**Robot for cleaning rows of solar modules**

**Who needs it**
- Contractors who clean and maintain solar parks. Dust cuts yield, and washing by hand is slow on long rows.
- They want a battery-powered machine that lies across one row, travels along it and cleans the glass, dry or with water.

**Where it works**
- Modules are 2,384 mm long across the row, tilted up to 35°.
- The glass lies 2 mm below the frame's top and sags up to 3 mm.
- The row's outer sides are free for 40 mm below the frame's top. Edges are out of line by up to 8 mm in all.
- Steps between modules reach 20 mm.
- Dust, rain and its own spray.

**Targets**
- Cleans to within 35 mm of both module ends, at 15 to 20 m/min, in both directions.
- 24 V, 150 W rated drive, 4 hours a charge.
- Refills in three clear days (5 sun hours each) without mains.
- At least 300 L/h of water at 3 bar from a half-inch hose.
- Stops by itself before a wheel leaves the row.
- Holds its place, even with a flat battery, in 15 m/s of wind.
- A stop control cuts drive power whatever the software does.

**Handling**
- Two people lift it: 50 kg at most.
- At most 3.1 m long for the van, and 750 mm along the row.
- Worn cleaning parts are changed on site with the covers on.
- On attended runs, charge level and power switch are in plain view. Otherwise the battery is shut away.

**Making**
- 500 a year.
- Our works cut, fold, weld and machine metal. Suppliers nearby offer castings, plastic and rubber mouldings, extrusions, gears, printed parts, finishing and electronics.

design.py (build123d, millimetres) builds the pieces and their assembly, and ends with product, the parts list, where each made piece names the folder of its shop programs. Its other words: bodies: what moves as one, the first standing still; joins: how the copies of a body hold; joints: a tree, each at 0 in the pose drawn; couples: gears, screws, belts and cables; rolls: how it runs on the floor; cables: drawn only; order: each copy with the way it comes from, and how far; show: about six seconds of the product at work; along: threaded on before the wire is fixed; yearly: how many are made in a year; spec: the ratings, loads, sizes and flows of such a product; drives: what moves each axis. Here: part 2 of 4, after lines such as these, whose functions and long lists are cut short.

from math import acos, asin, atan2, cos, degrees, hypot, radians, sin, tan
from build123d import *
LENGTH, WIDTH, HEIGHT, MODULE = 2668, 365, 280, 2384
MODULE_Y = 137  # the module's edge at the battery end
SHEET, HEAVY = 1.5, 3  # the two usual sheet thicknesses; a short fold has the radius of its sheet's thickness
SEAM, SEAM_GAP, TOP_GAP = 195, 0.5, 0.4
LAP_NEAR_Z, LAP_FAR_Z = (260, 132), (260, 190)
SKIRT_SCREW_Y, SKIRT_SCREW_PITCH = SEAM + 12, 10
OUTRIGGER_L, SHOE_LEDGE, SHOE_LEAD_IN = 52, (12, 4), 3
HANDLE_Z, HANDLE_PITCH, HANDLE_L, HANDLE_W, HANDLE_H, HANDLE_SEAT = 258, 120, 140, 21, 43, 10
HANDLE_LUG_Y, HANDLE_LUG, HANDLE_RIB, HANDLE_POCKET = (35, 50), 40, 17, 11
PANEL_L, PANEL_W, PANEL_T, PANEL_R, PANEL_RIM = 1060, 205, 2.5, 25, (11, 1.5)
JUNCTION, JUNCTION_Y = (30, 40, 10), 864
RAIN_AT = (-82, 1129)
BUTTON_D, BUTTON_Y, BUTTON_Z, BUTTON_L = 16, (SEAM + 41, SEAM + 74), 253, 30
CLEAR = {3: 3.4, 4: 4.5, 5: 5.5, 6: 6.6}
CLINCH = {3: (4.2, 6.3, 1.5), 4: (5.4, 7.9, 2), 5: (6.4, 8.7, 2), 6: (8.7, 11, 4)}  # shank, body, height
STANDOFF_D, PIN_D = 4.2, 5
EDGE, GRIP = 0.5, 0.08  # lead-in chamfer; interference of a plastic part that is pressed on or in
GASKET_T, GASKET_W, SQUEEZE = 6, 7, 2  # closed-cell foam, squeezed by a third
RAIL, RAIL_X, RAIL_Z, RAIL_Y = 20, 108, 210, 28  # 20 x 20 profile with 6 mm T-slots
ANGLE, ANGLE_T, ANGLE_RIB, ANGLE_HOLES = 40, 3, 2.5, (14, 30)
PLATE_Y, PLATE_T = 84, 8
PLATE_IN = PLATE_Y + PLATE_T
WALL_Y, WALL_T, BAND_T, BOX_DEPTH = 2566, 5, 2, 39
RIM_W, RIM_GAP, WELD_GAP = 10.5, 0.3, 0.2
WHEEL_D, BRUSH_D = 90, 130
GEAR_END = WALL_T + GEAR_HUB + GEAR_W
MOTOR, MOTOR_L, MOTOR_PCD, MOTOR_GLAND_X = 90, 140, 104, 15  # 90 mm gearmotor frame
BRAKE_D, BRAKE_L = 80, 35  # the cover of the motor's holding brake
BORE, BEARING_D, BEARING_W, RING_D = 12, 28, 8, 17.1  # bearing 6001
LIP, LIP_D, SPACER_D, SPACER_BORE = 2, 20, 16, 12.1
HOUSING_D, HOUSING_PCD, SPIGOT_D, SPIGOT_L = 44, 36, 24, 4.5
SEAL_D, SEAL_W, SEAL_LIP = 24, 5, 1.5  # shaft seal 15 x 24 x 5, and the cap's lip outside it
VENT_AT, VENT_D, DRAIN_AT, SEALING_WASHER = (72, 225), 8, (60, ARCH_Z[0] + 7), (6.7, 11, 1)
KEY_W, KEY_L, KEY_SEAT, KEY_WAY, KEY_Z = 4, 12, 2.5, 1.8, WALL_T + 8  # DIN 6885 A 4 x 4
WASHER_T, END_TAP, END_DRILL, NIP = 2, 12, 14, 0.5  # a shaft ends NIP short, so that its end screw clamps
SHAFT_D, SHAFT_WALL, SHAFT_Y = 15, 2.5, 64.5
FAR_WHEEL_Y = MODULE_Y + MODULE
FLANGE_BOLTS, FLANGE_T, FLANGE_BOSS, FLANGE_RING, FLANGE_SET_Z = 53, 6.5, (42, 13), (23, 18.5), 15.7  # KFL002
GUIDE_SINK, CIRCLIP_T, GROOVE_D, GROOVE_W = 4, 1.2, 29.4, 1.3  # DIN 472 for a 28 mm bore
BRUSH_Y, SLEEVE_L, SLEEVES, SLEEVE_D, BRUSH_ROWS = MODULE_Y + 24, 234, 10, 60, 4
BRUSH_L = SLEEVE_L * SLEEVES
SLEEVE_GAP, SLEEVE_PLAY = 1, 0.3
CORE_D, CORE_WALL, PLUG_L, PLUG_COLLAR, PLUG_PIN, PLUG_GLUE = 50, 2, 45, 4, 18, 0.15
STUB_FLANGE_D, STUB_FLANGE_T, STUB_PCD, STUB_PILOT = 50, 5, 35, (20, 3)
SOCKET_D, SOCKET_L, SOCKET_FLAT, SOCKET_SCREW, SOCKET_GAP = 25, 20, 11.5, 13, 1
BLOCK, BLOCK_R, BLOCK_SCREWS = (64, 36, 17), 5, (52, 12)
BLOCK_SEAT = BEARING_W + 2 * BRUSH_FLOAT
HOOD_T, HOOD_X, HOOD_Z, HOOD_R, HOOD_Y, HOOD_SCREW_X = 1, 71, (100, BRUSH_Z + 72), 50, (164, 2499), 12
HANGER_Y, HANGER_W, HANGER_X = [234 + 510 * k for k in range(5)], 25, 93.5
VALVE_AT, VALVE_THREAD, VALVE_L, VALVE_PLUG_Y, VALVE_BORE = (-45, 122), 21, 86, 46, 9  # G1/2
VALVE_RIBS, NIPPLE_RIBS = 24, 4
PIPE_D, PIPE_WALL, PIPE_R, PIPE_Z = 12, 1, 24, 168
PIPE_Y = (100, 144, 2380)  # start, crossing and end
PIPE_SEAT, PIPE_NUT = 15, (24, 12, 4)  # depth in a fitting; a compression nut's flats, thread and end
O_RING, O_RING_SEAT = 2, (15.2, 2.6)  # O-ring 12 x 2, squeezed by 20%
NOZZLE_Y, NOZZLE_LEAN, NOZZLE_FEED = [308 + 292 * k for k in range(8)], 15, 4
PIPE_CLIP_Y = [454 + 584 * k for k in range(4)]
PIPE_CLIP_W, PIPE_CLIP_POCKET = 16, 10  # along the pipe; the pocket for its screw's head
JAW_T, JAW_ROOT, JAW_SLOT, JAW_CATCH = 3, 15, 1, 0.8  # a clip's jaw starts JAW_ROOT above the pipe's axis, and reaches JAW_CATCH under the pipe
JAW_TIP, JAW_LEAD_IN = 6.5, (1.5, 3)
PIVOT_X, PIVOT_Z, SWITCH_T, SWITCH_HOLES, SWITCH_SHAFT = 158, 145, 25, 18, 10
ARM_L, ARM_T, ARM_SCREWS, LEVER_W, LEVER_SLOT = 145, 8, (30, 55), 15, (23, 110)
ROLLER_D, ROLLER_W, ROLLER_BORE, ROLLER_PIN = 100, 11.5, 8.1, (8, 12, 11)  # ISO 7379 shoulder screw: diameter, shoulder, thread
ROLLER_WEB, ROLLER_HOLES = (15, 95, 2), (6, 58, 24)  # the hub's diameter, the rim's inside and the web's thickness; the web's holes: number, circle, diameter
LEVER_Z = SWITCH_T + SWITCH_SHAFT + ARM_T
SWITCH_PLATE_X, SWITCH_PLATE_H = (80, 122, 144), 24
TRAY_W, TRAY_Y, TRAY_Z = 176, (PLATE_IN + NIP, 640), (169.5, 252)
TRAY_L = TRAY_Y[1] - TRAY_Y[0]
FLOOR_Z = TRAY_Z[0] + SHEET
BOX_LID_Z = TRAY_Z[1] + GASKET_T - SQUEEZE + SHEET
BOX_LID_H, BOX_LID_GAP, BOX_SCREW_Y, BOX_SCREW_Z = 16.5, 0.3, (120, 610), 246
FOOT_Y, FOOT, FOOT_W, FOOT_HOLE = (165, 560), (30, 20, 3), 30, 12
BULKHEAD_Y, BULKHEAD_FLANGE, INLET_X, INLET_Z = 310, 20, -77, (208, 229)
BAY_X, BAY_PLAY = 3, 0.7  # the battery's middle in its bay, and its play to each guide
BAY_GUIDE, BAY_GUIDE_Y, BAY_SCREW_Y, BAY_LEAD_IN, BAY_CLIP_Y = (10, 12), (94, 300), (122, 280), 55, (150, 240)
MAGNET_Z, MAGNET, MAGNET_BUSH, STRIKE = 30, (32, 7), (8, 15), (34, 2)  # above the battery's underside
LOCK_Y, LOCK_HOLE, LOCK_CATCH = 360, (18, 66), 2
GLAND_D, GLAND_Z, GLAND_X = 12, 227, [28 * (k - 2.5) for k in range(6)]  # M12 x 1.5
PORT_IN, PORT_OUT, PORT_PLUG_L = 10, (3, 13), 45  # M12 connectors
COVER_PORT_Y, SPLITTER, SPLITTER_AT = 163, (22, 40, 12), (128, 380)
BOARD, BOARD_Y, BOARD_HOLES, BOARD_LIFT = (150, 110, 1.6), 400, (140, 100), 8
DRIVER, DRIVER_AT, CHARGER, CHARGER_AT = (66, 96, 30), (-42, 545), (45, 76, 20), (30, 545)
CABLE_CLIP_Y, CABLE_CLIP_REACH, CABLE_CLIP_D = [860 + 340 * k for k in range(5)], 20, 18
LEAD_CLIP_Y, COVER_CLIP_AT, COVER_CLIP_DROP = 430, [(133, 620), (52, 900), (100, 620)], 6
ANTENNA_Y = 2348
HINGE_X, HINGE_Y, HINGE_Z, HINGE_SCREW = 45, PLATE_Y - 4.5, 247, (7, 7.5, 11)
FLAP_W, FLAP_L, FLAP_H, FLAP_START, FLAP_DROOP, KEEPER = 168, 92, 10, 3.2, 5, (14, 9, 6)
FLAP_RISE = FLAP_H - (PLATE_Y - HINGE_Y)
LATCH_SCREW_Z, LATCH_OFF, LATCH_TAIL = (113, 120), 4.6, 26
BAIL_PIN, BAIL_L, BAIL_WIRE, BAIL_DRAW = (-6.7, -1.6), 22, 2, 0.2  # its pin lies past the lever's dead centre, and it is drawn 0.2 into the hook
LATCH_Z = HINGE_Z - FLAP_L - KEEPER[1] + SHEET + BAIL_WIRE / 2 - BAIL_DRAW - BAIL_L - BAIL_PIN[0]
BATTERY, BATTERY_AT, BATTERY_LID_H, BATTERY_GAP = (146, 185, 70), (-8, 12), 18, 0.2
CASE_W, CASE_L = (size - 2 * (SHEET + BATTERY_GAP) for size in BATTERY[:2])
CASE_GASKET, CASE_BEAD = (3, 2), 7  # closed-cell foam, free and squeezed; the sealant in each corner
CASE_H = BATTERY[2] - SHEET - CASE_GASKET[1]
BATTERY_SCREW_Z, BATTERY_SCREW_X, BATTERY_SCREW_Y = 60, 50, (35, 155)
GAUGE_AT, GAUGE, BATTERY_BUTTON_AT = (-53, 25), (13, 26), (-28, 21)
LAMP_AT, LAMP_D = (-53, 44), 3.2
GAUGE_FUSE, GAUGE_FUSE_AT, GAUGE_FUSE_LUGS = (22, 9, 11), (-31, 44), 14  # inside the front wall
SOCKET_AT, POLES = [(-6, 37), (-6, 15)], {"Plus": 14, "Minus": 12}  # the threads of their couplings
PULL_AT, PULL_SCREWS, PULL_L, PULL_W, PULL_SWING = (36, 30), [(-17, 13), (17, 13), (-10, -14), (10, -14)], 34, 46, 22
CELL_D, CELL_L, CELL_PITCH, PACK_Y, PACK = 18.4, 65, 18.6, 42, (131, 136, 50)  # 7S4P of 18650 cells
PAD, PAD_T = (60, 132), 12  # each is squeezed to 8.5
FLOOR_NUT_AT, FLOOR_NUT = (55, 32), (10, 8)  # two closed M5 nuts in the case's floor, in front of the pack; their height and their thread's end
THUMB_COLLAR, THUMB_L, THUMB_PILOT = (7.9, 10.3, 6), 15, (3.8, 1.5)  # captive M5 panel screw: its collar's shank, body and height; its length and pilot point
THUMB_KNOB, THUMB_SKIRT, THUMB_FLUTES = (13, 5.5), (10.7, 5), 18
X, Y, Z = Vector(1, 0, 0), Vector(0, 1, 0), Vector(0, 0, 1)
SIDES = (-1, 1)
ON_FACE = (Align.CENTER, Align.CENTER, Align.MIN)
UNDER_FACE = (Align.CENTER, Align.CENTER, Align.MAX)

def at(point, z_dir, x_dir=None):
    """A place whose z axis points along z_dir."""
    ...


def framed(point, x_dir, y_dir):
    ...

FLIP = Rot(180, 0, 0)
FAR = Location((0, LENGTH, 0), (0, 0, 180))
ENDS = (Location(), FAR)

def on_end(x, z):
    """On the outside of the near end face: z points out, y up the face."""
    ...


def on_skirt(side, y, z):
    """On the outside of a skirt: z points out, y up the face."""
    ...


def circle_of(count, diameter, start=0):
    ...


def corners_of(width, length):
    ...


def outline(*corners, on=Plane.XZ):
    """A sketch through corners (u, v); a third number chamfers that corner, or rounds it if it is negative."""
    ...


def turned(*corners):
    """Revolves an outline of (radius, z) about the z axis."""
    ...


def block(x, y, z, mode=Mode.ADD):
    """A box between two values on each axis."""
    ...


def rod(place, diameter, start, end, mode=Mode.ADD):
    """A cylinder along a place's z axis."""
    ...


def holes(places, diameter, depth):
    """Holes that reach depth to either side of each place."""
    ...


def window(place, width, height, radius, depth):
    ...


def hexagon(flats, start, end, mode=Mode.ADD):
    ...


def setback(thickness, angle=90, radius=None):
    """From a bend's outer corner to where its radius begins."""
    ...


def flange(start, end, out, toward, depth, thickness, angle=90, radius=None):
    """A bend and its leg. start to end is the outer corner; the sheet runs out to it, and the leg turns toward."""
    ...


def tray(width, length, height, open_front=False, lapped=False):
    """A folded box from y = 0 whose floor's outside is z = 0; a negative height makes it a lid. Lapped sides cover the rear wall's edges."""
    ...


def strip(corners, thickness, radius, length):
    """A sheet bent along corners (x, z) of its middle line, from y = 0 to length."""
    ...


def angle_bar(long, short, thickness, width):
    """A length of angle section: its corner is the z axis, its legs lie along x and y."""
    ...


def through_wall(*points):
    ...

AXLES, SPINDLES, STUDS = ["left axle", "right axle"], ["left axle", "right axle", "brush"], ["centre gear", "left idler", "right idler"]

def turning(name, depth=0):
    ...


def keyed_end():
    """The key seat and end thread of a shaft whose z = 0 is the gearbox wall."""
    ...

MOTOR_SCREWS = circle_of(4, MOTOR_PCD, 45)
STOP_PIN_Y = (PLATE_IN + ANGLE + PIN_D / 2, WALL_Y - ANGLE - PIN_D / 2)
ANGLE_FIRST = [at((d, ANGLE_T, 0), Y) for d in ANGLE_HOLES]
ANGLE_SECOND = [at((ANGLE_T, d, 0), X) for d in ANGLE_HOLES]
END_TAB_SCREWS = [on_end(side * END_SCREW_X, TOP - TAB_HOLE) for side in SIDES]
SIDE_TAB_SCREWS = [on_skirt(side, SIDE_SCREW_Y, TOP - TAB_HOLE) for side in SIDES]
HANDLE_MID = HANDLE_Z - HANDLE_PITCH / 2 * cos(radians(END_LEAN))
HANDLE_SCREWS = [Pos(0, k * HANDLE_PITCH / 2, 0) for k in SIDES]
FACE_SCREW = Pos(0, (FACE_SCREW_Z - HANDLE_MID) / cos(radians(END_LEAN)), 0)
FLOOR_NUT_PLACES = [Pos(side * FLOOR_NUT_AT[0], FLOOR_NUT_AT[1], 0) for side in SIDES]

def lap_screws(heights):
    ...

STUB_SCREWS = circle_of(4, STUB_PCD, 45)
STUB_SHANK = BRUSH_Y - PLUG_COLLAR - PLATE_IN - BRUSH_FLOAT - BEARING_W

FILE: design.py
# One pin for each sleeve; the first and the last hold the plugs too.
SLEEVE_PINS = [at((0, 0, k * SLEEVE_L + (PLUG_PIN if k < SLEEVES / 2 else SLEEVE_L - PLUG_PIN)), X) for k in range(SLEEVES)]


def make_brush_core():
    with BuildPart() as part:
        rod(Location(), CORE_D, 0, BRUSH_L)
        Hole(CORE_D / 2 - CORE_WALL)
        holes(SLEEVE_PINS, PIN_D, CORE_D)
    return part.part


def make_brush_plug():
    """Bonded and pinned in the core. Worn sleeves slide off over its collar."""
    inside = CORE_D / 2 - CORE_WALL - PLUG_GLUE
    with BuildPart() as part:
        turned((STUB_PILOT[0] / 2, -PLUG_L), (inside, -PLUG_L, 1), (inside, 0), (CORE_D / 2, 0), (CORE_D / 2, PLUG_COLLAR, EDGE), (STUB_PILOT[0] / 2, PLUG_COLLAR, EDGE))
        holes([Pos(0, 0, PLUG_COLLAR) * place for place in STUB_SCREWS], 5, END_TAP)
        holes([at((0, 0, -PLUG_PIN), X)], PIN_D, CORE_D)
    return part.part


def stub_flange():
    pilot = STUB_PILOT[0] / 2 - 0.02
    return [(0, -STUB_PILOT[1]), (pilot, -STUB_PILOT[1], EDGE), (pilot, 0), (STUB_FLANGE_D / 2, 0, EDGE), (STUB_FLANGE_D / 2, STUB_FLANGE_T, EDGE)]


def make_brush_stub():
    end = STUB_SHANK + BEARING_W - NIP
    with BuildPart() as part:
        turned(*stub_flange(), (SHAFT_D / 2, STUB_FLANGE_T, -2), (SHAFT_D / 2, STUB_SHANK), (BORE / 2, STUB_SHANK), (BORE / 2, end, EDGE), (0, end))
        holes(STUB_SCREWS, CLEAR[5], STUB_FLANGE_T)
        holes([Pos(0, 0, end)], 5, END_TAP)
    return part.part


def socket_blank():
    with BuildPart() as part:
        turned(*stub_flange(), (SOCKET_D / 2, STUB_FLANGE_T), (SOCKET_D / 2, SOCKET_L, EDGE), (0, SOCKET_L))
    return part.part


def make_brush_socket():
    """One screw draws the spindle into its open seat. With that and the near bearing's screws out, the brush drops free."""
    with BuildPart() as part:
        add(socket_blank())
        with BuildSketch(Plane.XY.offset(STUB_FLANGE_T)):
            SlotCenterPoint((0, -SOCKET_D / 2), (0, 0), SHAFT_D)
            with Locations((0, SOCKET_FLAT)):
                Rectangle(SOCKET_D, SOCKET_D, align=(Align.CENTER, Align.MIN))
        extrude(amount=SOCKET_L, mode=Mode.SUBTRACT)
        holes(STUB_SCREWS, CLEAR[5], STUB_FLANGE_T)
        holes([at((0, SOCKET_FLAT, SOCKET_SCREW), Y)], CLEAR[5], SOCKET_FLAT)
    return part.part


def make_brush_block():
    """The brush's near bearing floats in it, between its lip and the plate; the spindle's bearings locate the brush."""
    with BuildPart() as part:
        with BuildSketch():
            RectangleRounded(*BLOCK[:2], BLOCK_R)
        extrude(amount=-BLOCK[2])
        CounterBoreHole(LIP_D / 2, BEARING_D / 2, BLOCK_SEAT)
        chamfer(part.faces().sort_by(Axis.Z)[-1].inner_wires()[0].edges(), EDGE)
        holes([Pos(x, y, 0) for x, y in corners_of(*BLOCK_SCREWS)], 4, BLOCK[2])
    return part.part


def make_hood():
    half, top = HOOD_X - HOOD_T / 2, HOOD_Z[1] - HOOD_T / 2
    with BuildPart() as part:
        strip([(-half, HOOD_Z[0]), (-half, top), (half, top), (half, HOOD_Z[0])], HOOD_T, HOOD_R, HOOD_Y[1] - HOOD_Y[0])
        holes([Pos(side * HOOD_SCREW_X, y - HOOD_Y[0], top) for y in HANGER_Y for side in SIDES], CLEAR[4], HOOD_T)
    return part.part


def make_hood_hanger():
    low, high, leg = HOOD_Z[1] + SHEET / 2, RAIL_Z - RAIL / 2 - SHEET / 2, HANGER_X - SHEET / 2
    right = [(leg, low), (leg, high), (RAIL_X + RAIL / 2, high)]
    with BuildPart() as part:
        strip([(-x, z) for x, z in reversed(right)] + right, SHEET, SHEET, HANGER_W)
        holes([Pos(side * RAIL_X, HANGER_W / 2, high) for side in SIDES], CLEAR[5], SHEET)
        holes([Pos(side * HOOD_SCREW_X, HANGER_W / 2, low) for side in SIDES], CLINCH[4][0], SHEET)
    return part.part


PIPE_PATH = [(VALVE_AT[0], PIPE_Y[0], VALVE_AT[1]), (VALVE_AT[0], PIPE_Y[1], VALVE_AT[1]), (RAIL_X, PIPE_Y[1], PIPE_Z), (RAIL_X, PIPE_Y[2], PIPE_Z)]
NOZZLES = [at((RAIL_X, y, PIPE_Z), (-sin(radians(NOZZLE_LEAN)), 0, -cos(radians(NOZZLE_LEAN))), Y) for y in NOZZLE_Y]


def make_spray_pipe():
    with BuildPart() as part:
        with BuildLine():
            FilletPolyline(*PIPE_PATH, radius=PIPE_R)
        with BuildSketch(Plane(at(PIPE_PATH[0], Y))):
            Circle(PIPE_D / 2)
            Circle(PIPE_D / 2 - PIPE_WALL, mode=Mode.SUBTRACT)
        sweep()
        chamfer([face.outer_wire().edge() for face in part.faces().filter_by(GeomType.PLANE)], EDGE)
        for nozzle in NOZZLES:
            rod(nozzle, NOZZLE_FEED, 0, PIPE_D, Mode.SUBTRACT)
    return part.part


# ================================================================ edge sensors
def make_switch_bracket():
    """Hangs from a far outrigger, outside the line of the gearbox wall's screws. The origin is on the lever's axis."""
    inner, neck, outer = (x - PIVOT_X for x in SWITCH_PLATE_X)
    half, high, root = SWITCH_PLATE_H / 2, RAIL_Z - PIVOT_Z, RAIL_X + RAIL / 2 - PIVOT_X
    corners = [(inner, -half), (outer, -half), (outer, half), (root + ANGLE, high - RAIL / 2), (root + ANGLE, high + RAIL / 2), (neck, high + RAIL / 2), (neck, half), (inner, half)]
    with BuildPart() as part:
        extrude(outline(*[(x, z, -3) for x, z in corners]), HEAVY / 2, both=True)
        holes(through_wall(*[(root + d, high) for d in ANGLE_HOLES]), CLEAR[5], HEAVY)
        holes(through_wall(*[(RAIL_X - PIVOT_X + side * SWITCH_HOLES, 0) for side in SIDES]), CLEAR[4], HEAVY)
    return part.part


def make_sensor_lever():
    """Its slot sets the roller's reach. It ends well inside the roller's rim, so that only the roller meets glass or ground."""
    with BuildPart() as part:
        with BuildSketch():
            SlotCenterPoint(((LEVER_SLOT[0] + ARM_L) / 2, 0), (ARM_L, 0), LEVER_W)
            SlotCenterPoint((sum(LEVER_SLOT) / 2, 0), (LEVER_SLOT[1], 0), CLEAR[4], mode=Mode.SUBTRACT)
        extrude(amount=HEAVY / 2, both=True)
        holes([Pos(ARM_L, 0, 0)], 6.1, HEAVY)
    return part.part


def make_sensor_roller():
    with BuildPart() as part:
        hub, rim, low, high = ROLLER_WEB[0] / 2, ROLLER_WEB[1] / 2, (ROLLER_W - ROLLER_WEB[2]) / 2, (ROLLER_W + ROLLER_WEB[2]) / 2
        turned((ROLLER_BORE / 2, 0, 0.3), (hub, 0), (hub, low), (rim, low), (rim, 0), (ROLLER_D / 2, 0, -2), (ROLLER_D / 2, ROLLER_W, -2), (rim, ROLLER_W),
               (rim, high), (hub, high), (hub, ROLLER_W), (ROLLER_BORE / 2, ROLLER_W, 0.3))
        holes(circle_of(*ROLLER_HOLES[:2]), ROLLER_HOLES[2], ROLLER_W)
    return part.part


# ================================================================ control box
TRAY = Pos(0, TRAY_Y[0], TRAY_Z[0])
BOARD_POSTS = [(x, BOARD_Y + y) for x, y in corners_of(*BOARD_HOLES)]
UNIT_POSTS = [(x, y + side * (size[1] / 2 - 5)) for size, (x, y) in ((DRIVER, DRIVER_AT), (CHARGER, CHARGER_AT)) for side in SIDES]
FOOT_SCREWS = [at((side * TRAY_W / 2, y, RAIL_Z + RAIL / 2 + FOOT_HOLE), X * side) for side in SIDES for y in FOOT_Y]
BOX_LID_SCREWS = [at((side * (TRAY_W / 2 + BOX_LID_GAP + SHEET), y, BOX_SCREW_Z), X * side) for side in SIDES for y in BOX_SCREW_Y]
OUTLETS = [at((x, TRAY_Y[1], GLAND_Z), Y, X) for x in GLAND_X]
INLETS = [at((INLET_X, BULKHEAD_Y + SHEET, z), Y, X) for z in INLET_Z]
BAY_GUIDE_X = [BAY_X + side * (CASE_W / 2 + BAY_PLAY + BAY_GUIDE[0] / 2) for side in SIDES]
BAY_SCREWS = [at((x, y, TRAY_Z[0]), -Z) for x in BAY_GUIDE_X for y in BAY_SCREW_Y]
MAGNET_PLACE = at((BAY_X, BULKHEAD_Y, FLOOR_Z + MAGNET_Z), -Y, X)
BOX_LID, BULKHEAD = Pos(0, TRAY_Y[0], BOX_LID_Z), Pos(0, BULKHEAD_Y, FLOOR_Z)


def inside(place, places):
    return [place.inverse() * other for other in places]


def make_control_tray():
    """Its front half is the battery bay."""
    # the two rear corners are welded shut with the bulkhead; their beads aren't drawn
    with BuildPart() as part:
        tray(TRAY_W, TRAY_L, TRAY_Z[1] - TRAY_Z[0], open_front=True, lapped=True)
        holes(inside(TRAY, [Pos(x, y, TRAY_Z[0]) for x, y in BOARD_POSTS]), STANDOFF_D, SHEET)
        holes(inside(TRAY, [Pos(x, y, TRAY_Z[0]) for x, y in UNIT_POSTS]), CLINCH[4][0], SHEET)
        holes(inside(TRAY, FOOT_SCREWS), CLINCH[5][0], SHEET)
        holes(inside(TRAY, BOX_LID_SCREWS), CLINCH[3][0], 3 * SHEET)
        holes(inside(TRAY, OUTLETS), GLAND_D + 0.3, SHEET)
        holes(inside(TRAY, BAY_SCREWS), CLEAR[4], SHEET)
    return part.part


def make_bay_guide():
    """The battery's case slides between two of these; its lid is too wide for them, so it goes in the right way up only."""
    (width, height), length = BAY_GUIDE, BAY_GUIDE_Y[1] - BAY_GUIDE_Y[0]
    lead_in = width * tan(radians(BAY_LEAD_IN))
    with BuildPart() as part:
        extrude(outline((-width / 2, 0), (width / 2, lead_in), (width / 2, length), (-width / 2, length), on=Plane.XY), height / 2, both=True)
        holes([Pos(0, y - BAY_GUIDE_Y[0], 0) for y in BAY_SCREW_Y], 4, height)
    return part.part


def make_control_lid():
    grow = BOX_LID_GAP + SHEET
    with BuildPart() as part:
        tray(TRAY_W + 2 * grow, TRAY_L + grow, -BOX_LID_H, open_front=True)
        holes(inside(BOX_LID, BOX_LID_SCREWS), CLEAR[3], SHEET)
        window(Pos(0, LOCK_Y - TRAY_Y[0], 0), *LOCK_HOLE, 2, SHEET)
    return part.part


def make_box_gasket():
    """Lies all round the room behind the bulkhead."""
    width, front, rear = TRAY_W + BOX_LID_GAP, BULKHEAD_Y - TRAY_Y[0] + setback(SHEET), TRAY_L + BOX_LID_GAP / 2
    with BuildPart() as part:
        with BuildSketch():
            with Locations((0, (front + rear) / 2)):
                RectangleRounded(width, rear - front, 1)
                RectangleRounded(width - 2 * GASKET_W, rear - front - 2 * GASKET_W, 2, mode=Mode.SUBTRACT)
        extrude(amount=-GASKET_T)
    return part.part


def make_bulkhead():
    half, high = TRAY_W / 2 - SHEET - WELD_GAP / 2, TRAY_Z[1] - FLOOR_Z
    with BuildPart() as part:
        extrude(outline((-half, 0, -SHEET), (half, 0, -SHEET), (half, high - setback(SHEET)), (-half, high - setback(SHEET))), SHEET, dir=Y)
        flange((-half, 0, high), (half, 0, high), Z, Y, BULKHEAD_FLANGE, SHEET)
        holes(inside(BULKHEAD, INLETS), GLAND_D + 0.3, SHEET)
        holes(inside(BULKHEAD, [MAGNET_PLACE]), CLEAR[4], SHEET)
    return part.part


FOOT_REACH = RAIL_X - TRAY_W / 2


def foot(width, hole):
    with BuildPart() as part:
        angle_bar(*FOOT, width)
        holes([at((FOOT_REACH, 0, 0), Y)], hole, FOOT[2])
        holes([at((0, FOOT_HOLE, 0), X)], CLEAR[5], FOOT[2])
    return part.part


def make_box_foot():
    return foot(FOOT_W, CLEAR[5])


def make_antenna_bracket():
    return foot(RAIL, CLEAR[6])


def make_socket_bracket():
    return foot(RAIL, GLAND_D + 0.3)


def make_control_board():
    with BuildPart() as part:
        Box(*BOARD, align=ON_FACE)
        holes([Pos(x, y, 0) for x, y in corners_of(*BOARD_HOLES)], 3.2, BOARD[2])
    return part.part


FLAP_SCREWS = [Pos(side * HINGE_X + k * HINGE_SCREW[0], -HINGE_SCREW[2], FLAP_RISE) for side in SIDES for k in SIDES]


def make_flap():
    """Shuts the battery bay. The origin is on the hinge line."""
    half, back = FLAP_W / 2, setback(SHEET)
    with BuildPart() as part:
        block((back - half, half - back), (back - FLAP_L, -FLAP_START), (FLAP_RISE - SHEET, FLAP_RISE))
        for side in SIDES:
            flange((side * half, back + SHEET / 2 - FLAP_L, FLAP_RISE), (side * half, -FLAP_START, FLAP_RISE), X * side, -Z, FLAP_H, SHEET)
        flange((back - half, -FLAP_L, FLAP_RISE), (half - back, -FLAP_L, FLAP_RISE), -Y, -Z, FLAP_H, SHEET)
        holes(FLAP_SCREWS, CLEAR[3], SHEET)
    return part.part


# ================================================================ battery
CASE_Y = SHEET + BATTERY_GAP
CASE, BATTERY_LID = Pos(0, CASE_Y, 0), Pos(0, 0, BATTERY[2])
BATTERY_SCREWS = [at((side * BATTERY[0] / 2, y, BATTERY_SCREW_Z), X * side) for side in SIDES for y in BATTERY_SCREW_Y]
BATTERY_SCREWS += [at((side * BATTERY_SCREW_X, 0, BATTERY_SCREW_Z), -Y) for side in SIDES]


def on_front(x, z):
    return at((x, CASE_Y, z), -Y, X)


PULL_SCREW_PLACES = [on_front(PULL_AT[0] + x, PULL_AT[1] + z) for x, z in PULL_SCREWS]


def make_battery_case():
    with BuildPart() as part:
        tray(CASE_W, CASE_L, CASE_H)
        holes(inside(CASE, BATTERY_SCREWS + PULL_SCREW_PLACES), CLINCH[3][0], 3 * SHEET)
        holes(inside(CASE, FLOOR_NUT_PLACES), CLINCH[5][0], SHEET)
        holes(inside(CASE, [on_front(*BATTERY_BUTTON_AT)]), BUTTON_D + 0.2, SHEET)
        holes(inside(CASE, [on_front(*point) for point in SOCKET_AT]), GLAND_D + 0.3, SHEET)
        holes(inside(CASE, [on_front(*LAMP_AT)]), LAMP_D, SHEET)
        window(CASE.inverse() * on_front(*GAUGE_AT), *GAUGE, 1, SHEET)
    return part.part


def make_battery_lid():
    with BuildPart() as part:
        tray(*BATTERY[:2], -BATTERY_LID_H)
        holes(inside(BATTERY_LID, BATTERY_SCREWS), CLEAR[3], SHEET)
    return part.part


def make_battery_gasket():
    """Lies on the case's rim and on the beads in its corners, and shuts the lid's bend reliefs off from the inside."""
    with BuildPart() as part:
        with BuildSketch():
            RectangleRounded(CASE_W, CASE_L, 1)
            RectangleRounded(CASE_W - 2 * GASKET_W, CASE_L - 2 * GASKET_W, 2, mode=Mode.SUBTRACT)
        extrude(amount=-CASE_GASKET[0])
    return part.part


def make_corner_bead():
    """Sealant, laid in a corner of the case from floor to rim, over its slit and bend relief."""
    with BuildPart() as part:
        Box(2 * CASE_BEAD, 2 * CASE_BEAD, CASE_H - SHEET, align=Align.MIN)
        fillet([edge for edge in part.edges().group_by(Axis.Z)[0] if min(edge.center().X, edge.center().Y) < SHEET], SHEET)
        extrude(outline((0, 0), (CASE_BEAD, 0), (0, CASE_BEAD), on=Plane.XY), CASE_H, mode=Mode.INTERSECT)
    return part.part


def make_battery_pad():
    with BuildPart() as part:
        with BuildSketch():
            RectangleRounded(*PAD, 5)
        extrude(amount=PAD_T)
    return part.part


# ================================================================ bought parts
def make_cap_screw(d, length):
    head, key = {4: (7, 3), 5: (8.5, 4), 6: (10, 5)}[d]
    with BuildPart() as part:
        turned((0, -length), (d / 2, -length, 0.12 * d), (d / 2, 0), (head / 2, 0), (head / 2, d, 0.08 * d), (0, d))
        hexagon(key, 0.45 * d, d, Mode.SUBTRACT)
    return part.part


def make_button_screw(d, length):
    head, high, key = {3: (5.7, 1.65, 2), 4: (7.6, 2.2, 2.5), 5: (9.5, 2.75, 3), 6: (10.5, 3.3, 4)}[d]
    with BuildPart() as part:
        with BuildSketch(Plane.XZ):
            with BuildLine():
                Polyline((0.65 * key, high), (0, high), (0, -length), (0.38 * d, -length), (d / 2, 0.12 * d - length), (d / 2, 0), (head / 2, 0), (head / 2, 0.15 * high))
                RadiusArc((0.65 * key, high), (head / 2, 0.15 * high), 0.6 * head)
            make_face()
        revolve(axis=Axis.Z)
        hexagon(key, 0.4 * high, high, Mode.SUBTRACT)
    return part.part


def make_pan_screw(length):
    with BuildPart() as part:
        turned((0, -length), (1.5, -length, 0.36), (1.5, 0), (2.8, 0), (2.8, 2.4, -1.2), (0, 2.4))
        with Locations(Pos(0, 0, 2.4), Pos(0, 0, 2.4) * Rot(0, 0, 90)):
            Box(2.8, 0.7, 1.2, align=UNDER_FACE, mode=Mode.SUBTRACT)
    return part.part


def make_roller_pin():
    size, shoulder, end = ROLLER_PIN
    with BuildPart() as part:
        turned((0, -shoulder - 5.5), (6.5, -shoulder - 5.5, EDGE), (6.5, -shoulder), (size / 2, -shoulder), (size / 2, 0), (3, 0), (3, end, 0.7), (0, end))
        hexagon(4, -shoulder - 5.5, -shoulder - 2.2, Mode.SUBTRACT)
    return part.part


def make_set_screw():
    with BuildPart() as part:
        turned((0, -4), (2, -4, 0.48), (2, 0), (0, 0))
        hexagon(2, -1.5, 0, Mode.SUBTRACT)
    return part.part

def make_nut(d, flats, height, collar=0):
    with BuildPart() as part:
        hexagon(flats, 0, height)
        if collar:
            rod(Location(), flats - 0.6, height, height + collar)
        Hole(d / 2)
    return part.part


def make_clinch_nut(d):
    shank, body, height = CLINCH[d]
    with BuildPart() as part:
        turned((d / 2, -0.9), (shank / 2, -0.9), (shank / 2, 0), (body / 2, 0), (body / 2, height), (d / 2, height))
    return part.part


def make_floor_nut():
    """Its closed end keeps the case tight, and nothing of it stands out under the floor."""
    (shank, body, _), (height, depth) = CLINCH[5], FLOOR_NUT
    with BuildPart() as part:
        turned((5 / 2, -0.9, 0.3), (shank / 2, -0.9), (shank / 2, 0), (body / 2, 0), (body / 2, height, -1), (0, height), (0, depth), (5 / 2, depth))
    return part.part


def make_thumb_collar():
    shank, body, height = THUMB_COLLAR
    with BuildPart() as part:
        turned((0, -0.9), (shank / 2, -0.9, 0.3), (shank / 2, 0), (body / 2, 0), (body / 2, height), (0, height))
        Hole(CLEAR[5] / 2)
    return part.part


def make_thumb_screw():
    """Drawn tight on its collar. Undone, it springs back until only its pilot point stands above the cover."""
    # its spring and the lip that keeps it in the collar aren't drawn
    (knob, high), (pilot, point) = THUMB_KNOB, THUMB_PILOT
    with BuildPart() as part:
        turned((0, -THUMB_L), (pilot / 2, -THUMB_L, EDGE), (pilot / 2, point - THUMB_L), (5 / 2, point - THUMB_L, EDGE), (5 / 2, 0), (THUMB_SKIRT[0] / 2, 0),
               (THUMB_SKIRT[0] / 2, -THUMB_SKIRT[1]), (knob / 2, -THUMB_SKIRT[1]), (knob / 2, high, EDGE), (0, high))
        with PolarLocations(knob / 2, THUMB_FLUTES):
            Hole(0.4)
        hexagon(3, high / 2, high, Mode.SUBTRACT)
    return part.part


def make_tube(inner, outer, length):
    with BuildPart() as part:
        rod(Location(), outer, 0, length)
        Hole(inner / 2)
    return part.part


def make_corner_bracket():
    with BuildPart() as part:
        angle_bar(ANGLE, ANGLE, ANGLE_T, RAIL)
        for side in SIDES:
            extrude(outline((ANGLE_T, ANGLE_T), (ANGLE, ANGLE_T), (ANGLE_T, ANGLE), on=Plane.XY.offset(side * RAIL / 2)), ANGLE_RIB, dir=Z * -side)
        holes(ANGLE_FIRST + ANGLE_SECOND, CLEAR[5], ANGLE_T)
    return part.part


def make_circlip():
    lugs = [Rot(0, 0, side * 20) * Pos(GROOVE_D / 2 - 2.8, 0, 0) for side in SIDES]
    with BuildPart() as part:
        rod(Location(), GROOVE_D, 0, CIRCLIP_T)
        Hole(GROOVE_D / 2 - 2.9)
        for lug in lugs:
            rod(lug, 4.2, 0, CIRCLIP_T)
        holes(lugs, 2, CIRCLIP_T)
        block((0, GROOVE_D), (-2.5, 2.5), (0, CIRCLIP_T), Mode.SUBTRACT)
    return part.part


def make_disc(diameter, height):
    with BuildPart() as part:
        rod(Location(), diameter, 0, height)
    return part.part


def make_pot_magnet():
    """It stands on its tapped bush."""
    (size, height), (bush, overall) = MAGNET, MAGNET_BUSH
    with BuildPart() as part:
        turned((0, 0), (bush / 2, 0), (bush / 2, overall - height), (size / 2, overall - height, -1.5), (size / 2, overall), (0, overall))
        holes([Location()], 4, overall - height)
    return part.part


def make_slot_nut():
    # the sprung ball that keeps it where it is put isn't drawn
    right = [(2.9, -0.6), (2.9, -1.8), (5, -1.8), (5, -3.4), (3.2, -5.2)]
    with BuildPart() as part:
        extrude(outline(*right, *[(-u, v) for u, v in reversed(right)], on=Plane.YZ), 5, both=True)
        Hole(5 / 2)
    return part.part


def make_spring_pin(length):
    with BuildPart() as part:
        turned((1.5, -length / 2), (PIN_D / 2, -length / 2, 0.5), (PIN_D / 2, length / 2, 0.5), (1.5, length / 2))
    return part.part


def make_key():
    with BuildPart() as part:
        with BuildSketch():
            SlotOverall(KEY_L, KEY_W)
        extrude(amount=KEY_W)
    return part.part


def make_shaft_seal():
    with BuildPart() as part:
        turned((8, 0), (SEAL_D / 2, 0), (SEAL_D / 2, SEAL_W), (10.8, SEAL_W), (10.8, 1.2), (9, 1.2), (9, 4), (8, 4), (SHAFT_D / 2 - 0.2, 3))
    return part.part


def make_motor_case():
    with BuildPart() as part:
        with BuildSketch():
            RectangleRounded(MOTOR, MOTOR, 10)
        extrude(amount=-MOTOR_L)
        with Locations(*[Pos(0, 0, -z) for z in range(62, MOTOR_L - 10, 12)]):
            Box(MOTOR, MOTOR, 3, mode=Mode.SUBTRACT)
            Cylinder(MOTOR / 2 - 3, 3)
        rod(Location(), SPIGOT_D - 0.04, 0, SPIGOT_L)
        rod(Location(), SHAFT_D + 0.2, -20, SPIGOT_L, Mode.SUBTRACT)
        holes(MOTOR_SCREWS, 6, END_TAP)
        turned((0, -MOTOR_L), (BRAKE_D / 2, -MOTOR_L), (BRAKE_D / 2, -MOTOR_L - BRAKE_L, -4), (0, -MOTOR_L - BRAKE_L))
        for side in SIDES:
            rod(Pos(side * MOTOR_GLAND_X, 0, -MOTOR_L - BRAKE_L), 15, -14, 0)
    return part.part


def make_motor_shaft():
    with BuildPart() as part:
        turned((0, -19.8), (SHAFT_D / 2, -19.8), (SHAFT_D / 2, WALL_T), (BORE / 2, WALL_T), (BORE / 2, GEAR_END - NIP, EDGE), (0, GEAR_END - NIP))
        keyed_end()
    return part.part


def make_flange_housing():
    ear, reach, boss, height = 7, FLANGE_BOLTS / 2, FLANGE_BOSS[0] / 2, FLANGE_BOSS[1]
    with BuildPart() as part:
        with BuildSketch():
            Polygon((-reach - 3, -6.2), (-9, -17.8), (9, -17.8), (reach + 3, -6.2), (reach + 3, 6.2), (9, 17.8), (-9, 17.8), (-reach - 3, 6.2), align=None)
            with Locations((-reach, 0), (reach, 0)):
                Circle(ear)
        extrude(amount=FLANGE_T)
        turned((0, 0), (boss, 0), (boss, height, -3), (0, height))
        Hole(FLANGE_RING[0] / 2 + 0.1)
        holes([Pos(side * reach, 0, 0) for side in SIDES], 7, FLANGE_T)
    return part.part


def make_flange_ring():
    with BuildPart() as part:
        turned((SHAFT_D / 2, 2), (FLANGE_RING[0] / 2, 2), (FLANGE_RING[0] / 2, FLANGE_RING[1], EDGE), (SHAFT_D / 2, FLANGE_RING[1], EDGE))
        rod(at((0, 0, FLANGE_SET_Z), X), 4, 0, 13, Mode.SUBTRACT)
    return part.part


def make_bristle_sleeve():
    """Helical rows of nylon bristles on a plastic tube."""
    # each row of tufts is one rib
    with BuildPart() as part:
        with BuildSketch() as rows:
            Circle(SLEEVE_D / 2)
            with PolarLocations(0, BRUSH_ROWS):
                Polygon((SLEEVE_D / 2 - 3, -5), (BRUSH_D / 2 + 1, -16), (BRUSH_D / 2 + 1, 16), (SLEEVE_D / 2 - 3, 5), align=None)
            Circle(BRUSH_D / 2, mode=Mode.INTERSECT)
        step = (SLEEVE_L - SLEEVE_GAP) / 6
        twist = Solid.extrude_linear_with_rotation(rows.face(), (0, 0, 0), (0, 0, step), 360 / BRUSH_ROWS)
        add([Pos(0, 0, step * k) * twist for k in range(6)], clean=False)
        Hole((CORE_D + SLEEVE_PLAY) / 2)
        holes([at((0, 0, z - SLEEVE_GAP / 2), X) for z in (PLUG_PIN, SLEEVE_L - PLUG_PIN)], PIN_D, BRUSH_D)
    return part.part


def make_handle():
    half, grip = HANDLE_L / 2, HANDLE_PITCH / 2 - 11
    side = [(-half, 0), (-half + 4, HANDLE_H, -14), (half - 4, HANDLE_H, -14), (half, 0), (grip, 0), (grip - 2, HANDLE_H - 12, -7), (2 - grip, HANDLE_H - 12, -7), (-grip, 0)]
    with BuildPart() as part:
        extrude(outline(*side, on=Plane.YZ), HANDLE_W / 2, both=True)
        flanks = part.faces().filter_by(Axis.X)
        fillet([edge for face in flanks for edge in face.edges() if edge.center().Z > 1], 4)
        for screw in HANDLE_SCREWS:
            with BuildSketch(Plane.XY.offset(HANDLE_SEAT)) as pocket:
                SlotCenterPoint((0, 2 * screw.position.Y), (0, screw.position.Y), HANDLE_POCKET)
            extrude(pocket.sketch, HANDLE_H, mode=Mode.SUBTRACT)
        holes(HANDLE_SCREWS, CLEAR[6], HANDLE_H)
    return part.part


def make_solar_panel():
    with BuildPart() as part:
        with BuildSketch():
            RectangleRounded(PANEL_W, PANEL_L, PANEL_R)
        extrude(amount=PANEL_T + PANEL_RIM[1])
        fillet(part.edges().group_by(Axis.Z)[-1], PANEL_T)
        window(Pos(0, 0, PANEL_T + PANEL_RIM[1]), PANEL_W - 2 * PANEL_RIM[0], PANEL_L - 2 * PANEL_RIM[0], PANEL_R - PANEL_RIM[0], PANEL_RIM[1])
        with Locations((0, JUNCTION_Y - LENGTH / 2)):
            Box(*JUNCTION, align=UNDER_FACE)
        holes([Pos(RAIN_AT[0], RAIN_AT[1] - LENGTH / 2, 0)], 10.5, PANEL_T)
    return part.part


def make_rain_sensor():
    with BuildPart() as part:
        turned((0, -12), (5, -12), (5, 0), (8, 0), (8, 2.5, -1.2), (0, 2.5))
        for side in SIDES:
            rod(Pos(side * 2.5, 0, 0), 2.5, 2.5, 3.5)
    return part.part


def make_button():
    with BuildPart() as part:
        turned((0, -BUTTON_L), (6, -BUTTON_L), (6, -20), (BUTTON_D / 2, -20), (BUTTON_D / 2, 0), (9.5, 0), (9.5, 2, 1), (7, 2), (7, 1), (6.5, 1), (6.5, 2.5, -0.5), (0, 2.5))
    return part.part


def make_gland():
    with BuildPart() as part:
        turned((0, -8), (GLAND_D / 2, -8), (GLAND_D / 2, 6), (7.5, 6), (7.5, 20, -3), (0, 20))
        hexagon(15, 0, 3.5)
        hexagon(15, 7, 14)
        Hole(3.3)
    return part.part


def make_port_socket():
    with BuildPart() as part:
        rod(Location(), GLAND_D, -PORT_IN, PORT_OUT[1])
        hexagon(15, 0, PORT_OUT[0])
    return part.part


def make_port_plug():
    start, end = PORT_OUT[0] + NIP, PORT_OUT[1]
    with BuildPart() as part:
        turned((GLAND_D / 2, start), (7.25, start, EDGE), (7.25, end + 4, EDGE), (6, end + 4), (6, PORT_PLUG_L - 10), (4.5, PORT_PLUG_L), (0, PORT_PLUG_L), (0, end), (GLAND_D / 2, end))
    return part.part


def make_cover_clip():
    with BuildPart() as part:
        Box(19, 19, 2, align=UNDER_FACE)
        Box(9, 6, COVER_CLIP_DROP + 4, align=UNDER_FACE)
        holes([at((0, 0, -COVER_CLIP_DROP), Y)], 5.2, 3)
    return part.part


def make_splitter():
    with BuildPart() as part:
        Box(*SPLITTER, align=UNDER_FACE)
        fillet(part.edges().filter_by(Axis.Z), 2)
    return part.part


def make_o_ring(bore, cord):
    with BuildPart() as part:
        Torus((bore + cord) / 2, cord / 2)
    return part.part


def make_vent_plug():
    """Lets air pass, but no water or dust."""
    # its membrane and its own O-ring aren't drawn
    with BuildPart() as part:
        turned((0, -7), (VENT_D / 2, -7, 0.8), (VENT_D / 2, 0), (6, 0), (6, 9, -1.5), (0, 9))
        hexagon(13, 0, 4)
        rod(Location(), 3, -7, 7, Mode.SUBTRACT)
        holes([at((0, 0, 6), X)], 1.5, 7)
    return part.part


def make_gauge_fuse():
    with BuildPart() as part:
        Box(*GAUGE_FUSE, align=ON_FACE)
        fillet(part.edges().filter_by(Axis.Z), 1)
    return part.part


def make_bearing_plug():
    # its barbed ribs are drawn as a plain press fit
    with BuildPart() as part:
        turned((10, -4), ((SPIGOT_D + GRIP) / 2, -4, EDGE), ((SPIGOT_D + GRIP) / 2, 0), (13.5, 0), (13.5, 3), (12.5, 3), (12.5, 4), (13.5, 4), (13.5, 8, -2),
               (8.5, 8, EDGE), (8.5, 6), (0, 6), (0, 4), (10, 4))
    return part.part


def make_valve_body():
    """z = 0 is the plate's outside; the hose nipple points along z, the pipe's socket the other way."""
    rear, stop = PLATE_Y - PIPE_Y[0] - PIPE_SEAT, PLATE_Y - PIPE_Y[0]
    seat, floor = O_RING_SEAT[0] / 2, rear + O_RING_SEAT[1]
    barbs = [corner for k in range(NIPPLE_RIBS) for corner in ((8, 74 + 3 * k), (6.8, 77 + 3 * k))]
    with BuildPart() as part:
        turned((PIPE_D / 2 + 0.1, floor), (seat, floor), (seat, rear, 0.3), (VALVE_THREAD / 2, rear, 1), (VALVE_THREAD / 2, 0), (18, 0), (18, 18, -2), (14, 18), (14, 60), (17, 60),
               (17, 72, -4), (6.8, 72), (6.8, 74), *barbs, (VALVE_BORE / 2, VALVE_L), (VALVE_BORE / 2, stop), (PIPE_D / 2 + 0.1, stop))
        with Locations((0, 0, 2)):
            with PolarLocations(18, VALVE_RIBS):
                Box(2, 2, 12, align=ON_FACE)
        plug = at((0, 0, VALVE_PLUG_Y), Y)
        rod(at((0, 0, VALVE_PLUG_Y), X), 20, -17, 17)
        rod(plug, 22, -16, 16)
        rod(plug, 16, -12, 16, Mode.SUBTRACT)
        rod(plug, 18, -12, -10, Mode.SUBTRACT)
        rod(Location(), VALVE_BORE, 0, VALVE_L, Mode.SUBTRACT)
    return part.part


def make_valve_lever():
    with BuildPart() as part:
        turned((0, -12), (9, -12), (9, -10), (8, -10), (8, 16), (10, 16), (10, 21, -1.5), (0, 21))
        extrude(outline((-17, 19.5), (17, 19.5), (17, 29, -4), (-17, 29, -4), on=Plane.YZ), 4, both=True)
        holes([at((0, 0, 0), Y)], VALVE_BORE, 9)
    return part.part


def make_nozzle():
    with BuildPart() as part:
        rod(at((0, 0, 0), X), 18, -8, 8)
        turned((0, 0), (5, 0), (5, 14), (6.5, 14), (6.5, 22), (4, 26), (0, 26))
        rod(at((0, 0, 0), X), PIPE_D, -8, 8, Mode.SUBTRACT)
        rod(Location(), NOZZLE_FEED, 0, 23, Mode.SUBTRACT)
        rod(Location(), 1, 23, 26, Mode.SUBTRACT)
    return part.part


def make_pipe_nut():
    flats, screwed, end = PIPE_NUT
    with BuildPart() as part:
        hexagon(flats, -screwed, end)
        Hole((PIPE_D - GRIP) / 2)
        rod(Location(), VALVE_THREAD, -screwed, 0, Mode.SUBTRACT)
    return part.part


def make_pipe_cap():
    with BuildPart() as part:
        turned((0, -PIPE_SEAT), (8, -PIPE_SEAT), (8, 4, EDGE), (0, 4))
        hexagon(19, -PIPE_SEAT, -3)
        rod(Location(), PIPE_D, -PIPE_SEAT, 0, Mode.SUBTRACT)
    return part.part


def make_pipe_clip():
    """A stiff stem ends in a saddle, against which two short jaws hold the pipe."""
    drop, mouth = RAIL_Z - RAIL / 2 - PIPE_Z, PIPE_D / 2 - JAW_CATCH
    root, tip = drop - JAW_ROOT, drop + JAW_TIP
    right = [(mouth + JAW_T, 0), (mouth + JAW_T, tip), (mouth + JAW_LEAD_IN[0], tip), (mouth, tip - JAW_LEAD_IN[1]),
             (mouth, root), (mouth - JAW_SLOT, root), (mouth - JAW_SLOT, drop)]
    with BuildPart() as part:
        extrude(outline(*right, *[(-u, v) for u, v in reversed(right)], on=Plane.YZ), PIPE_CLIP_W / 2, both=True)
        holes([at((0, 0, drop), X)], PIPE_D, PIPE_CLIP_W / 2)
        rod(Location(), PIPE_CLIP_POCKET, HEAVY, drop, Mode.SUBTRACT)
        holes([Location()], CLEAR[5], HEAVY)
    return part.part


def make_cable_clip():
    loop = at((0, CABLE_CLIP_REACH, CABLE_CLIP_D / 2 + 1.5), X)
    with BuildPart() as part:
        block((-6, 6), (-7, CABLE_CLIP_REACH), (0, HEAVY))
        rod(loop, CABLE_CLIP_D + 3, -6, 6)
        holes([loop], CABLE_CLIP_D, 6)
        holes([Location()], CLEAR[5], HEAVY)
    return part.part


def make_switch_body():
    """The origin is on the lever's axis, in the back face."""
    middle = RAIL_X - PIVOT_X
    with BuildPart() as part:
        block((middle - 28, -14), (-14, 14), (0, SWITCH_T))
        block((-14, 11), (-12, 12), (0, SWITCH_T))
        fillet(part.edges().filter_by(Axis.Z), 0.9)
        rod(at((middle - 28, 0, SWITCH_T / 2), -X), 16, 0, 8)
        holes([Pos(middle + side * SWITCH_HOLES, 0, 0) for side in SIDES], 4.3, SWITCH_T)
        holes([Pos(0, 0, SWITCH_T)], 7.1, 15)
    return part.part


def make_switch_arm():
    with BuildPart() as part:
        with BuildSketch(Plane.XY.offset(LEVER_Z)):
            SlotCenterPoint((ARM_SCREWS[1] / 2 + 4, 0), (ARM_SCREWS[1] + 8, 0), LEVER_W + 1)
            Circle(9)
        extrude(amount=-ARM_T)
        rod(Location(), 7, SWITCH_T - 15, LEVER_Z)
        holes([Pos(x, 0, 0) for x in ARM_SCREWS], 4, LEVER_Z)
    return part.part


def make_antenna():
    with BuildPart() as part:
        turned((0, -10), (3, -10), (3, 0), (5.5, 0), (5.5, 28), (4.5, 30), (4.5, 85), (3, 110, -1.5), (0, 110))
    return part.part


def make_potted_unit(size):
    """A sealed module on a base plate with a screw lug at each end."""
    width, length, height = size
    with BuildPart() as part:
        Box(width, length, 3, align=ON_FACE)
        Box(width, length - 22, height, align=ON_FACE)
        with Locations((0, 0, height)):
            with GridLocations(8, 0, int(width / 8) - 1, 1):
                Box(4, length - 22, 5, align=UNDER_FACE, mode=Mode.SUBTRACT)
        holes([Pos(0, side * (length / 2 - 5), 0) for side in SIDES], CLEAR[4], 3)
    return part.part


def make_lid_latch():
    """Its rim lies on top of the lid; its sprung hook catches under the bulkhead's top flange."""
    edge, under = BULKHEAD_Y + BULKHEAD_FLANGE - LOCK_Y, TRAY_Z[1] - SHEET - BOX_LID_Z
    with BuildPart() as part:
        with BuildSketch():
            SlotOverall(LOCK_HOLE[1] + 22, LOCK_HOLE[0] + 8, rotation=90)
        extrude(amount=2.5)
        window(Pos(0, 12, 2.5), 14, 40, 3, 1)
        rod(Pos(0, -26, 0), 16, 2.5, 4)
        window(Pos(0, -26, 4), 1.5, 8, 0.5, 1)
        with BuildSketch():
            RectangleRounded(LOCK_HOLE[0] - 0.4, LOCK_HOLE[1] - 0.4, 2)
        extrude(amount=-SHEET)
        hook = [(edge + 0.5, 0), (edge + 0.5, under), (edge - LOCK_CATCH, under), (edge + 0.7, under - 5), (edge + 1.7, under - 5), (edge + 1.7, 0)]
        extrude(outline(*hook, on=Plane.YZ), 5, both=True)
    return part.part


def make_hinge_base():
    face, pin = PLATE_Y - HINGE_Y, at((0, 0, 0), X)
    with BuildPart() as part:
        block((-12, 12), (face - SHEET, face), (-2.8, 11.5))
        for side in SIDES:
            rod(pin, 5.6, side * 4.2, side * 12)
            block((side * 4.2, side * 12), (0, face), (-2.8, 0))
        rod(pin, 3, -5, 5)
        holes(through_wall(*[(side * HINGE_SCREW[0], HINGE_SCREW[1]) for side in SIDES]), CLEAR[3], face)
    return part.part


def make_hinge_leaf():
    top, pin = FLAP_RISE - SHEET, at((0, 0, 0), X)
    with BuildPart() as part:
        block((-12, 12), (-17, -FLAP_START - 1), (top - 3, top))
        block((-4, 4), (-FLAP_START - 1, PLATE_Y - HINGE_Y - SHEET - 0.35), (top - 3, top))
        rod(pin, 5.6, -4, 4)
        holes([pin], 3, 4)
        holes([Pos(side * HINGE_SCREW[0], -HINGE_SCREW[2], 0) for side in SIDES], 3, top)
    return part.part


def make_latch_base():
    """The origin is on the lever's pin; z points away from the plate."""
    pin, back = at((0, 0, 0), X), (-LATCH_OFF, SHEET - LATCH_OFF)
    with BuildPart() as part:
        block((-5, 5), (LATCH_SCREW_Z[0] - LATCH_Z - 4, 2.2), back)
        block((-5, 5), (-2.2, 2.2), (back[1], 0))
        rod(pin, 4.4, -5, 5)
        holes([pin], 2, 5)
        holes([Pos(0, z - LATCH_Z, back[1]) for z in LATCH_SCREW_Z], CLEAR[3], SHEET)
    return part.part


def make_latch_lever():
    """Drawn shut. The base's screws are reached through its slot."""
    side = [(3, -3, -2.5), (3, 3.6, -2.5), (-LATCH_TAIL, 3.6), (-LATCH_TAIL, 2.4), (-12, -4), (-4, -4)]
    with BuildPart() as part:
        extrude(outline(*side, on=Plane.YZ), 6.5, both=True)
        block((-5.2, 5.2), (-LATCH_TAIL, 3), (-4, 2.4), Mode.SUBTRACT)
        block((-5.2, 5.2), (0, 3), (2.4, 3.6), Mode.SUBTRACT)
        rod(at((0, 0, 0), X), 2, -6, 6)
        holes([at((0, *BAIL_PIN), X)], BAIL_WIRE, 7)
        with BuildSketch(Plane.XY.offset(2.4)) as slot:
            SlotCenterPoint((0, sum(LATCH_SCREW_Z) / 2 - LATCH_Z), (0, LATCH_SCREW_Z[0] - LATCH_Z), 6.2)
        extrude(slot.sketch, 1.2, mode=Mode.SUBTRACT)
    return part.part


def wire_loop(width, length, diameter, radius):
    """A closed bail from the x axis out along y."""
    with BuildPart() as part:
        with BuildLine():
            FilletPolyline((-width / 2, 0), (width / 2, 0), (width / 2, length), (-width / 2, length), radius=radius, close=True)
        with BuildSketch(Plane.YZ):
            Circle(diameter / 2)
        sweep()
    return part.part


def make_latch_bail():
    return wire_loop(20, BAIL_L, BAIL_WIRE, 2.5)


def make_latch_keeper():
    """Its long leg lies on the flap's lip; the bail hooks over the short one, whose tip is turned back over the wire."""
    width, reach, hook = KEEPER
    tip = [(-reach, hook - 1.2), (2 - reach, hook + 1.4), (3.2 - reach, hook + 0.5), (SHEET - reach, hook - 1.7)]
    corners = [(0, FLAP_H - 2), (0, 0, -SHEET), (-reach, 0, -SHEET), *tip, (SHEET - reach, SHEET), (-SHEET, SHEET), (-SHEET, FLAP_H - 2)]
    with BuildPart() as part:
        extrude(outline(*corners, on=Plane.YZ), width / 2, both=True)
    return part.part


def make_pull_plate():
    with BuildPart() as part:
        with BuildSketch():
            with Locations((0, 10)):
                RectangleRounded(PULL_W + 2, 16, 3)
            with Locations((0, -7)):
                RectangleRounded(PULL_W - 14, 26, 3)
        extrude(amount=1.2)
        rod(at((0, 0, 4), X), 7, -16, 16)
        block((-PULL_W / 2, PULL_W / 2), (5, 6.5), (0, 6))
        holes([at((0, 0, 4), X)], 4.1, PULL_W)
        holes([Pos(x, y, 0) for x, y in PULL_SCREWS], CLEAR[3], 1.2)
    return part.part


def make_pull_bail():
    return wire_loop(PULL_W, PULL_L, 4, 6)


def make_gauge():
    with BuildPart() as part:
        with BuildSketch():
            RectangleRounded(GAUGE[0] + 2, GAUGE[1] + 2, 1)
        extrude(amount=1.5)
        with BuildSketch():
            RectangleRounded(*GAUGE, 1)
        extrude(amount=-14)
    return part.part


def make_gauge_lamp():
    with BuildPart() as part:
        turned((0, -14), (LAMP_D / 2 - 0.05, -14), (LAMP_D / 2 - 0.05, 0), (2.2, 0), (2.2, 1.5, -1), (0, 1.5))
    return part.part


def make_power_socket(size):
    """Plus is the larger and has the contact sleeve, minus the pin: neither plug goes on the other's socket."""
    with BuildPart() as part:
        turned((0, -14), (GLAND_D / 2, -14), (GLAND_D / 2, 0), (8.5, 0), (8.5, 2), (size / 2, 2), (size / 2, 8), (0, 8))
        rod(Location(), 4, 2, 8, Mode.SUBTRACT) if size > GLAND_D else rod(Location(), 4, 8, 13)
    return part.part


def make_power_plug(size):
    with BuildPart() as part:
        hexagon(size + 4, 2, 11)
        turned((0, 11), (6, 11), (6, 17, -2), (0, 17))
        rod(Location(), size, 2, 8, Mode.SUBTRACT)
        rod(Location(), 4, 3, 8) if size > GLAND_D else rod(Location(), 4, 8, 14, Mode.SUBTRACT)
    return part.part


def make_cell_pack():
    """Two layers of fourteen cells in three holders, with the protection board on top."""
    # its sealed shrink sleeve isn't drawn
    width, length, height = PACK
    with BuildPart() as part:
        for row in (0, 1):
            for layer in (0, 1):
                with Locations(at((0, 1.5 + row * (CELL_L + 3), 10 + layer * CELL_PITCH), Y, X)):
                    with GridLocations(CELL_PITCH, 0, 7, 1):
                        Cylinder(CELL_D / 2, CELL_L, align=ON_FACE)
        for y in (4, length / 2, length - 4):
            block((-width / 2, width / 2), (y - 4, y + 4), (0, 2 * CELL_PITCH + 4))
        block((-width / 2 + 8, width / 2 - 8), (0, length), (2 * CELL_PITCH + 4, height))
    return part.part


# ================================================================ where the copies stand
def on_rail(side, y, face):
    """On a rail's "top", "under" or "outer" face: z points out of the slot, x along it."""
    out = {"top": Z, "under": -Z, "outer": X * side}[face]
    return at(Vector(side * RAIL_X, y, RAIL_Z) + out * RAIL / 2, out, Y)


def lifted(places, height):
    return [place * Pos(0, 0, height) for place in places]


def behind(places, depth):
    """On the other side of a sheet, facing away from it."""
    return [place * Pos(0, 0, -depth) * FLIP for place in places]


def on_plate(points, proud=0):
    return [at((x, PLATE_Y - proud, z), -Y, X) for x, z in points]


END_ANGLES = [framed((side * RAIL_X, y, RAIL_Z - RAIL / 2), Y * way, -Z) for y, way in ((PLATE_IN, 1), (WALL_Y, -1)) for side in SIDES]
OUTRIGGERS = [end * framed((side * (RAIL_X + RAIL / 2), SKIRT_SCREW_Y, RAIL_Z), X * side, Y * side) for end in ENDS for side in SIDES]
SIDE_ANGLES = [end * framed((side * (RAIL_X + RAIL / 2), SKIRT_SCREW_Y + RAIL / 2, RAIL_Z), Y, X * side) for end in ENDS for side in SIDES]
LAP_STRIPS = [on_skirt(side, SEAM, RAIL_Z) * Pos(0, 0, -1.5 * SHEET) * Rot(0, 0 if side > 0 else 180, 0) for side in SIDES]
SHOES = [outrigger * Pos(OUTRIGGER_L, -RAIL / 2, 0) for outrigger in OUTRIGGERS]
STOP_PINS = [Pos(side * RAIL_X, y, RAIL_Z) for side in SIDES for y in STOP_PIN_Y]
HANDLES = [end * on_end(side * RAIL_X, HANDLE_MID) for end in ENDS for side in SIDES]
HANDLE_BOLTS = [handle * screw for handle in HANDLES for screw in HANDLE_SCREWS]
FACE_SCREWS = [handle * FACE_SCREW for handle in HANDLES]
TAB_SCREWS = [end * screw for end in ENDS for screw in END_TAB_SCREWS + SIDE_TAB_SCREWS]
COVER_SCREWS = TAB_SCREWS + lap_screws(LAP_NEAR_Z) + [FAR * screw for screw in lap_screws(LAP_FAR_Z)]
FEET = [framed((side * TRAY_W / 2, y, RAIL_Z + RAIL / 2), X * side, Z) for side in SIDES for y in FOOT_Y]
ANTENNA_BRACKET = framed((RAIL_X, ANTENNA_Y, RAIL_Z + RAIL / 2), Z, Y)
ANTENNA = ANTENNA_BRACKET * at((FOOT_REACH, FOOT[2], 0), Y)
SOCKET_BRACKET = framed((RAIL_X + RAIL / 2, COVER_PORT_Y, RAIL_Z), X, Y)
COVER_PORT = SOCKET_BRACKET * at((FOOT_REACH, 0, 0), -Y)
BAY_GUIDES = [Pos(x, BAY_GUIDE_Y[0], FLOOR_Z + BAY_GUIDE[1] / 2) * Rot(0, turn, 0) for x, turn in zip(BAY_GUIDE_X, (0, 180))]
BAY_CLIPS = [framed((SHEET - TRAY_W / 2, y, z), Z, Y) for z in INLET_Z for y in BAY_CLIP_Y]

# What is screwed to the rails' slots; the hangers are thin and take a shorter screw.
SLOT_FIXINGS = {
    "near angles": [on_rail(side, PLATE_IN + d, "under") for side in SIDES for d in ANGLE_HOLES],
    "far angles": [on_rail(side, WALL_Y - d, "under") for side in SIDES for d in ANGLE_HOLES],
    "side angles": [end * on_rail(side, SKIRT_SCREW_Y + RAIL / 2 + d, "outer") for end in ENDS for side in SIDES for d in ANGLE_HOLES],
    "handles": [end * on_rail(side, y, "outer") for end in ENDS for side in SIDES for y in HANDLE_LUG_Y],
    "pipe clips": [on_rail(1, y, "under") for y in PIPE_CLIP_Y],
    "socket": [on_rail(1, COVER_PORT_Y + FOOT_HOLE, "outer")],
    "feet": [on_rail(side, y, "top") for side in SIDES for y in FOOT_Y],
    "antenna": [on_rail(1, ANTENNA_Y + FOOT_HOLE, "top")],
    "cable clips": [on_rail(-1, y, "top") * Rot(0, 0, 180) for y in CABLE_CLIP_Y] + [on_rail(1, LEAD_CLIP_Y, "top") * Rot(0, 0, 180)]}
RAIL_SCREWS = [place for places in SLOT_FIXINGS.values() for place in places]
HANGER_SCREWS = [on_rail(side, y, "under") for y in HANGER_Y for side in SIDES]
HOOD_SCREWS = [at((side * HOOD_SCREW_X, y, HOOD_Z[1] - HOOD_T), -Z) for y in HANGER_Y for side in SIDES]

WHEELS = [place for axle in AXLES for place in (turning(axle, MODULE_Y - WALL_Y), turning(axle, FAR_WHEEL_Y - WALL_Y) * FLIP)]
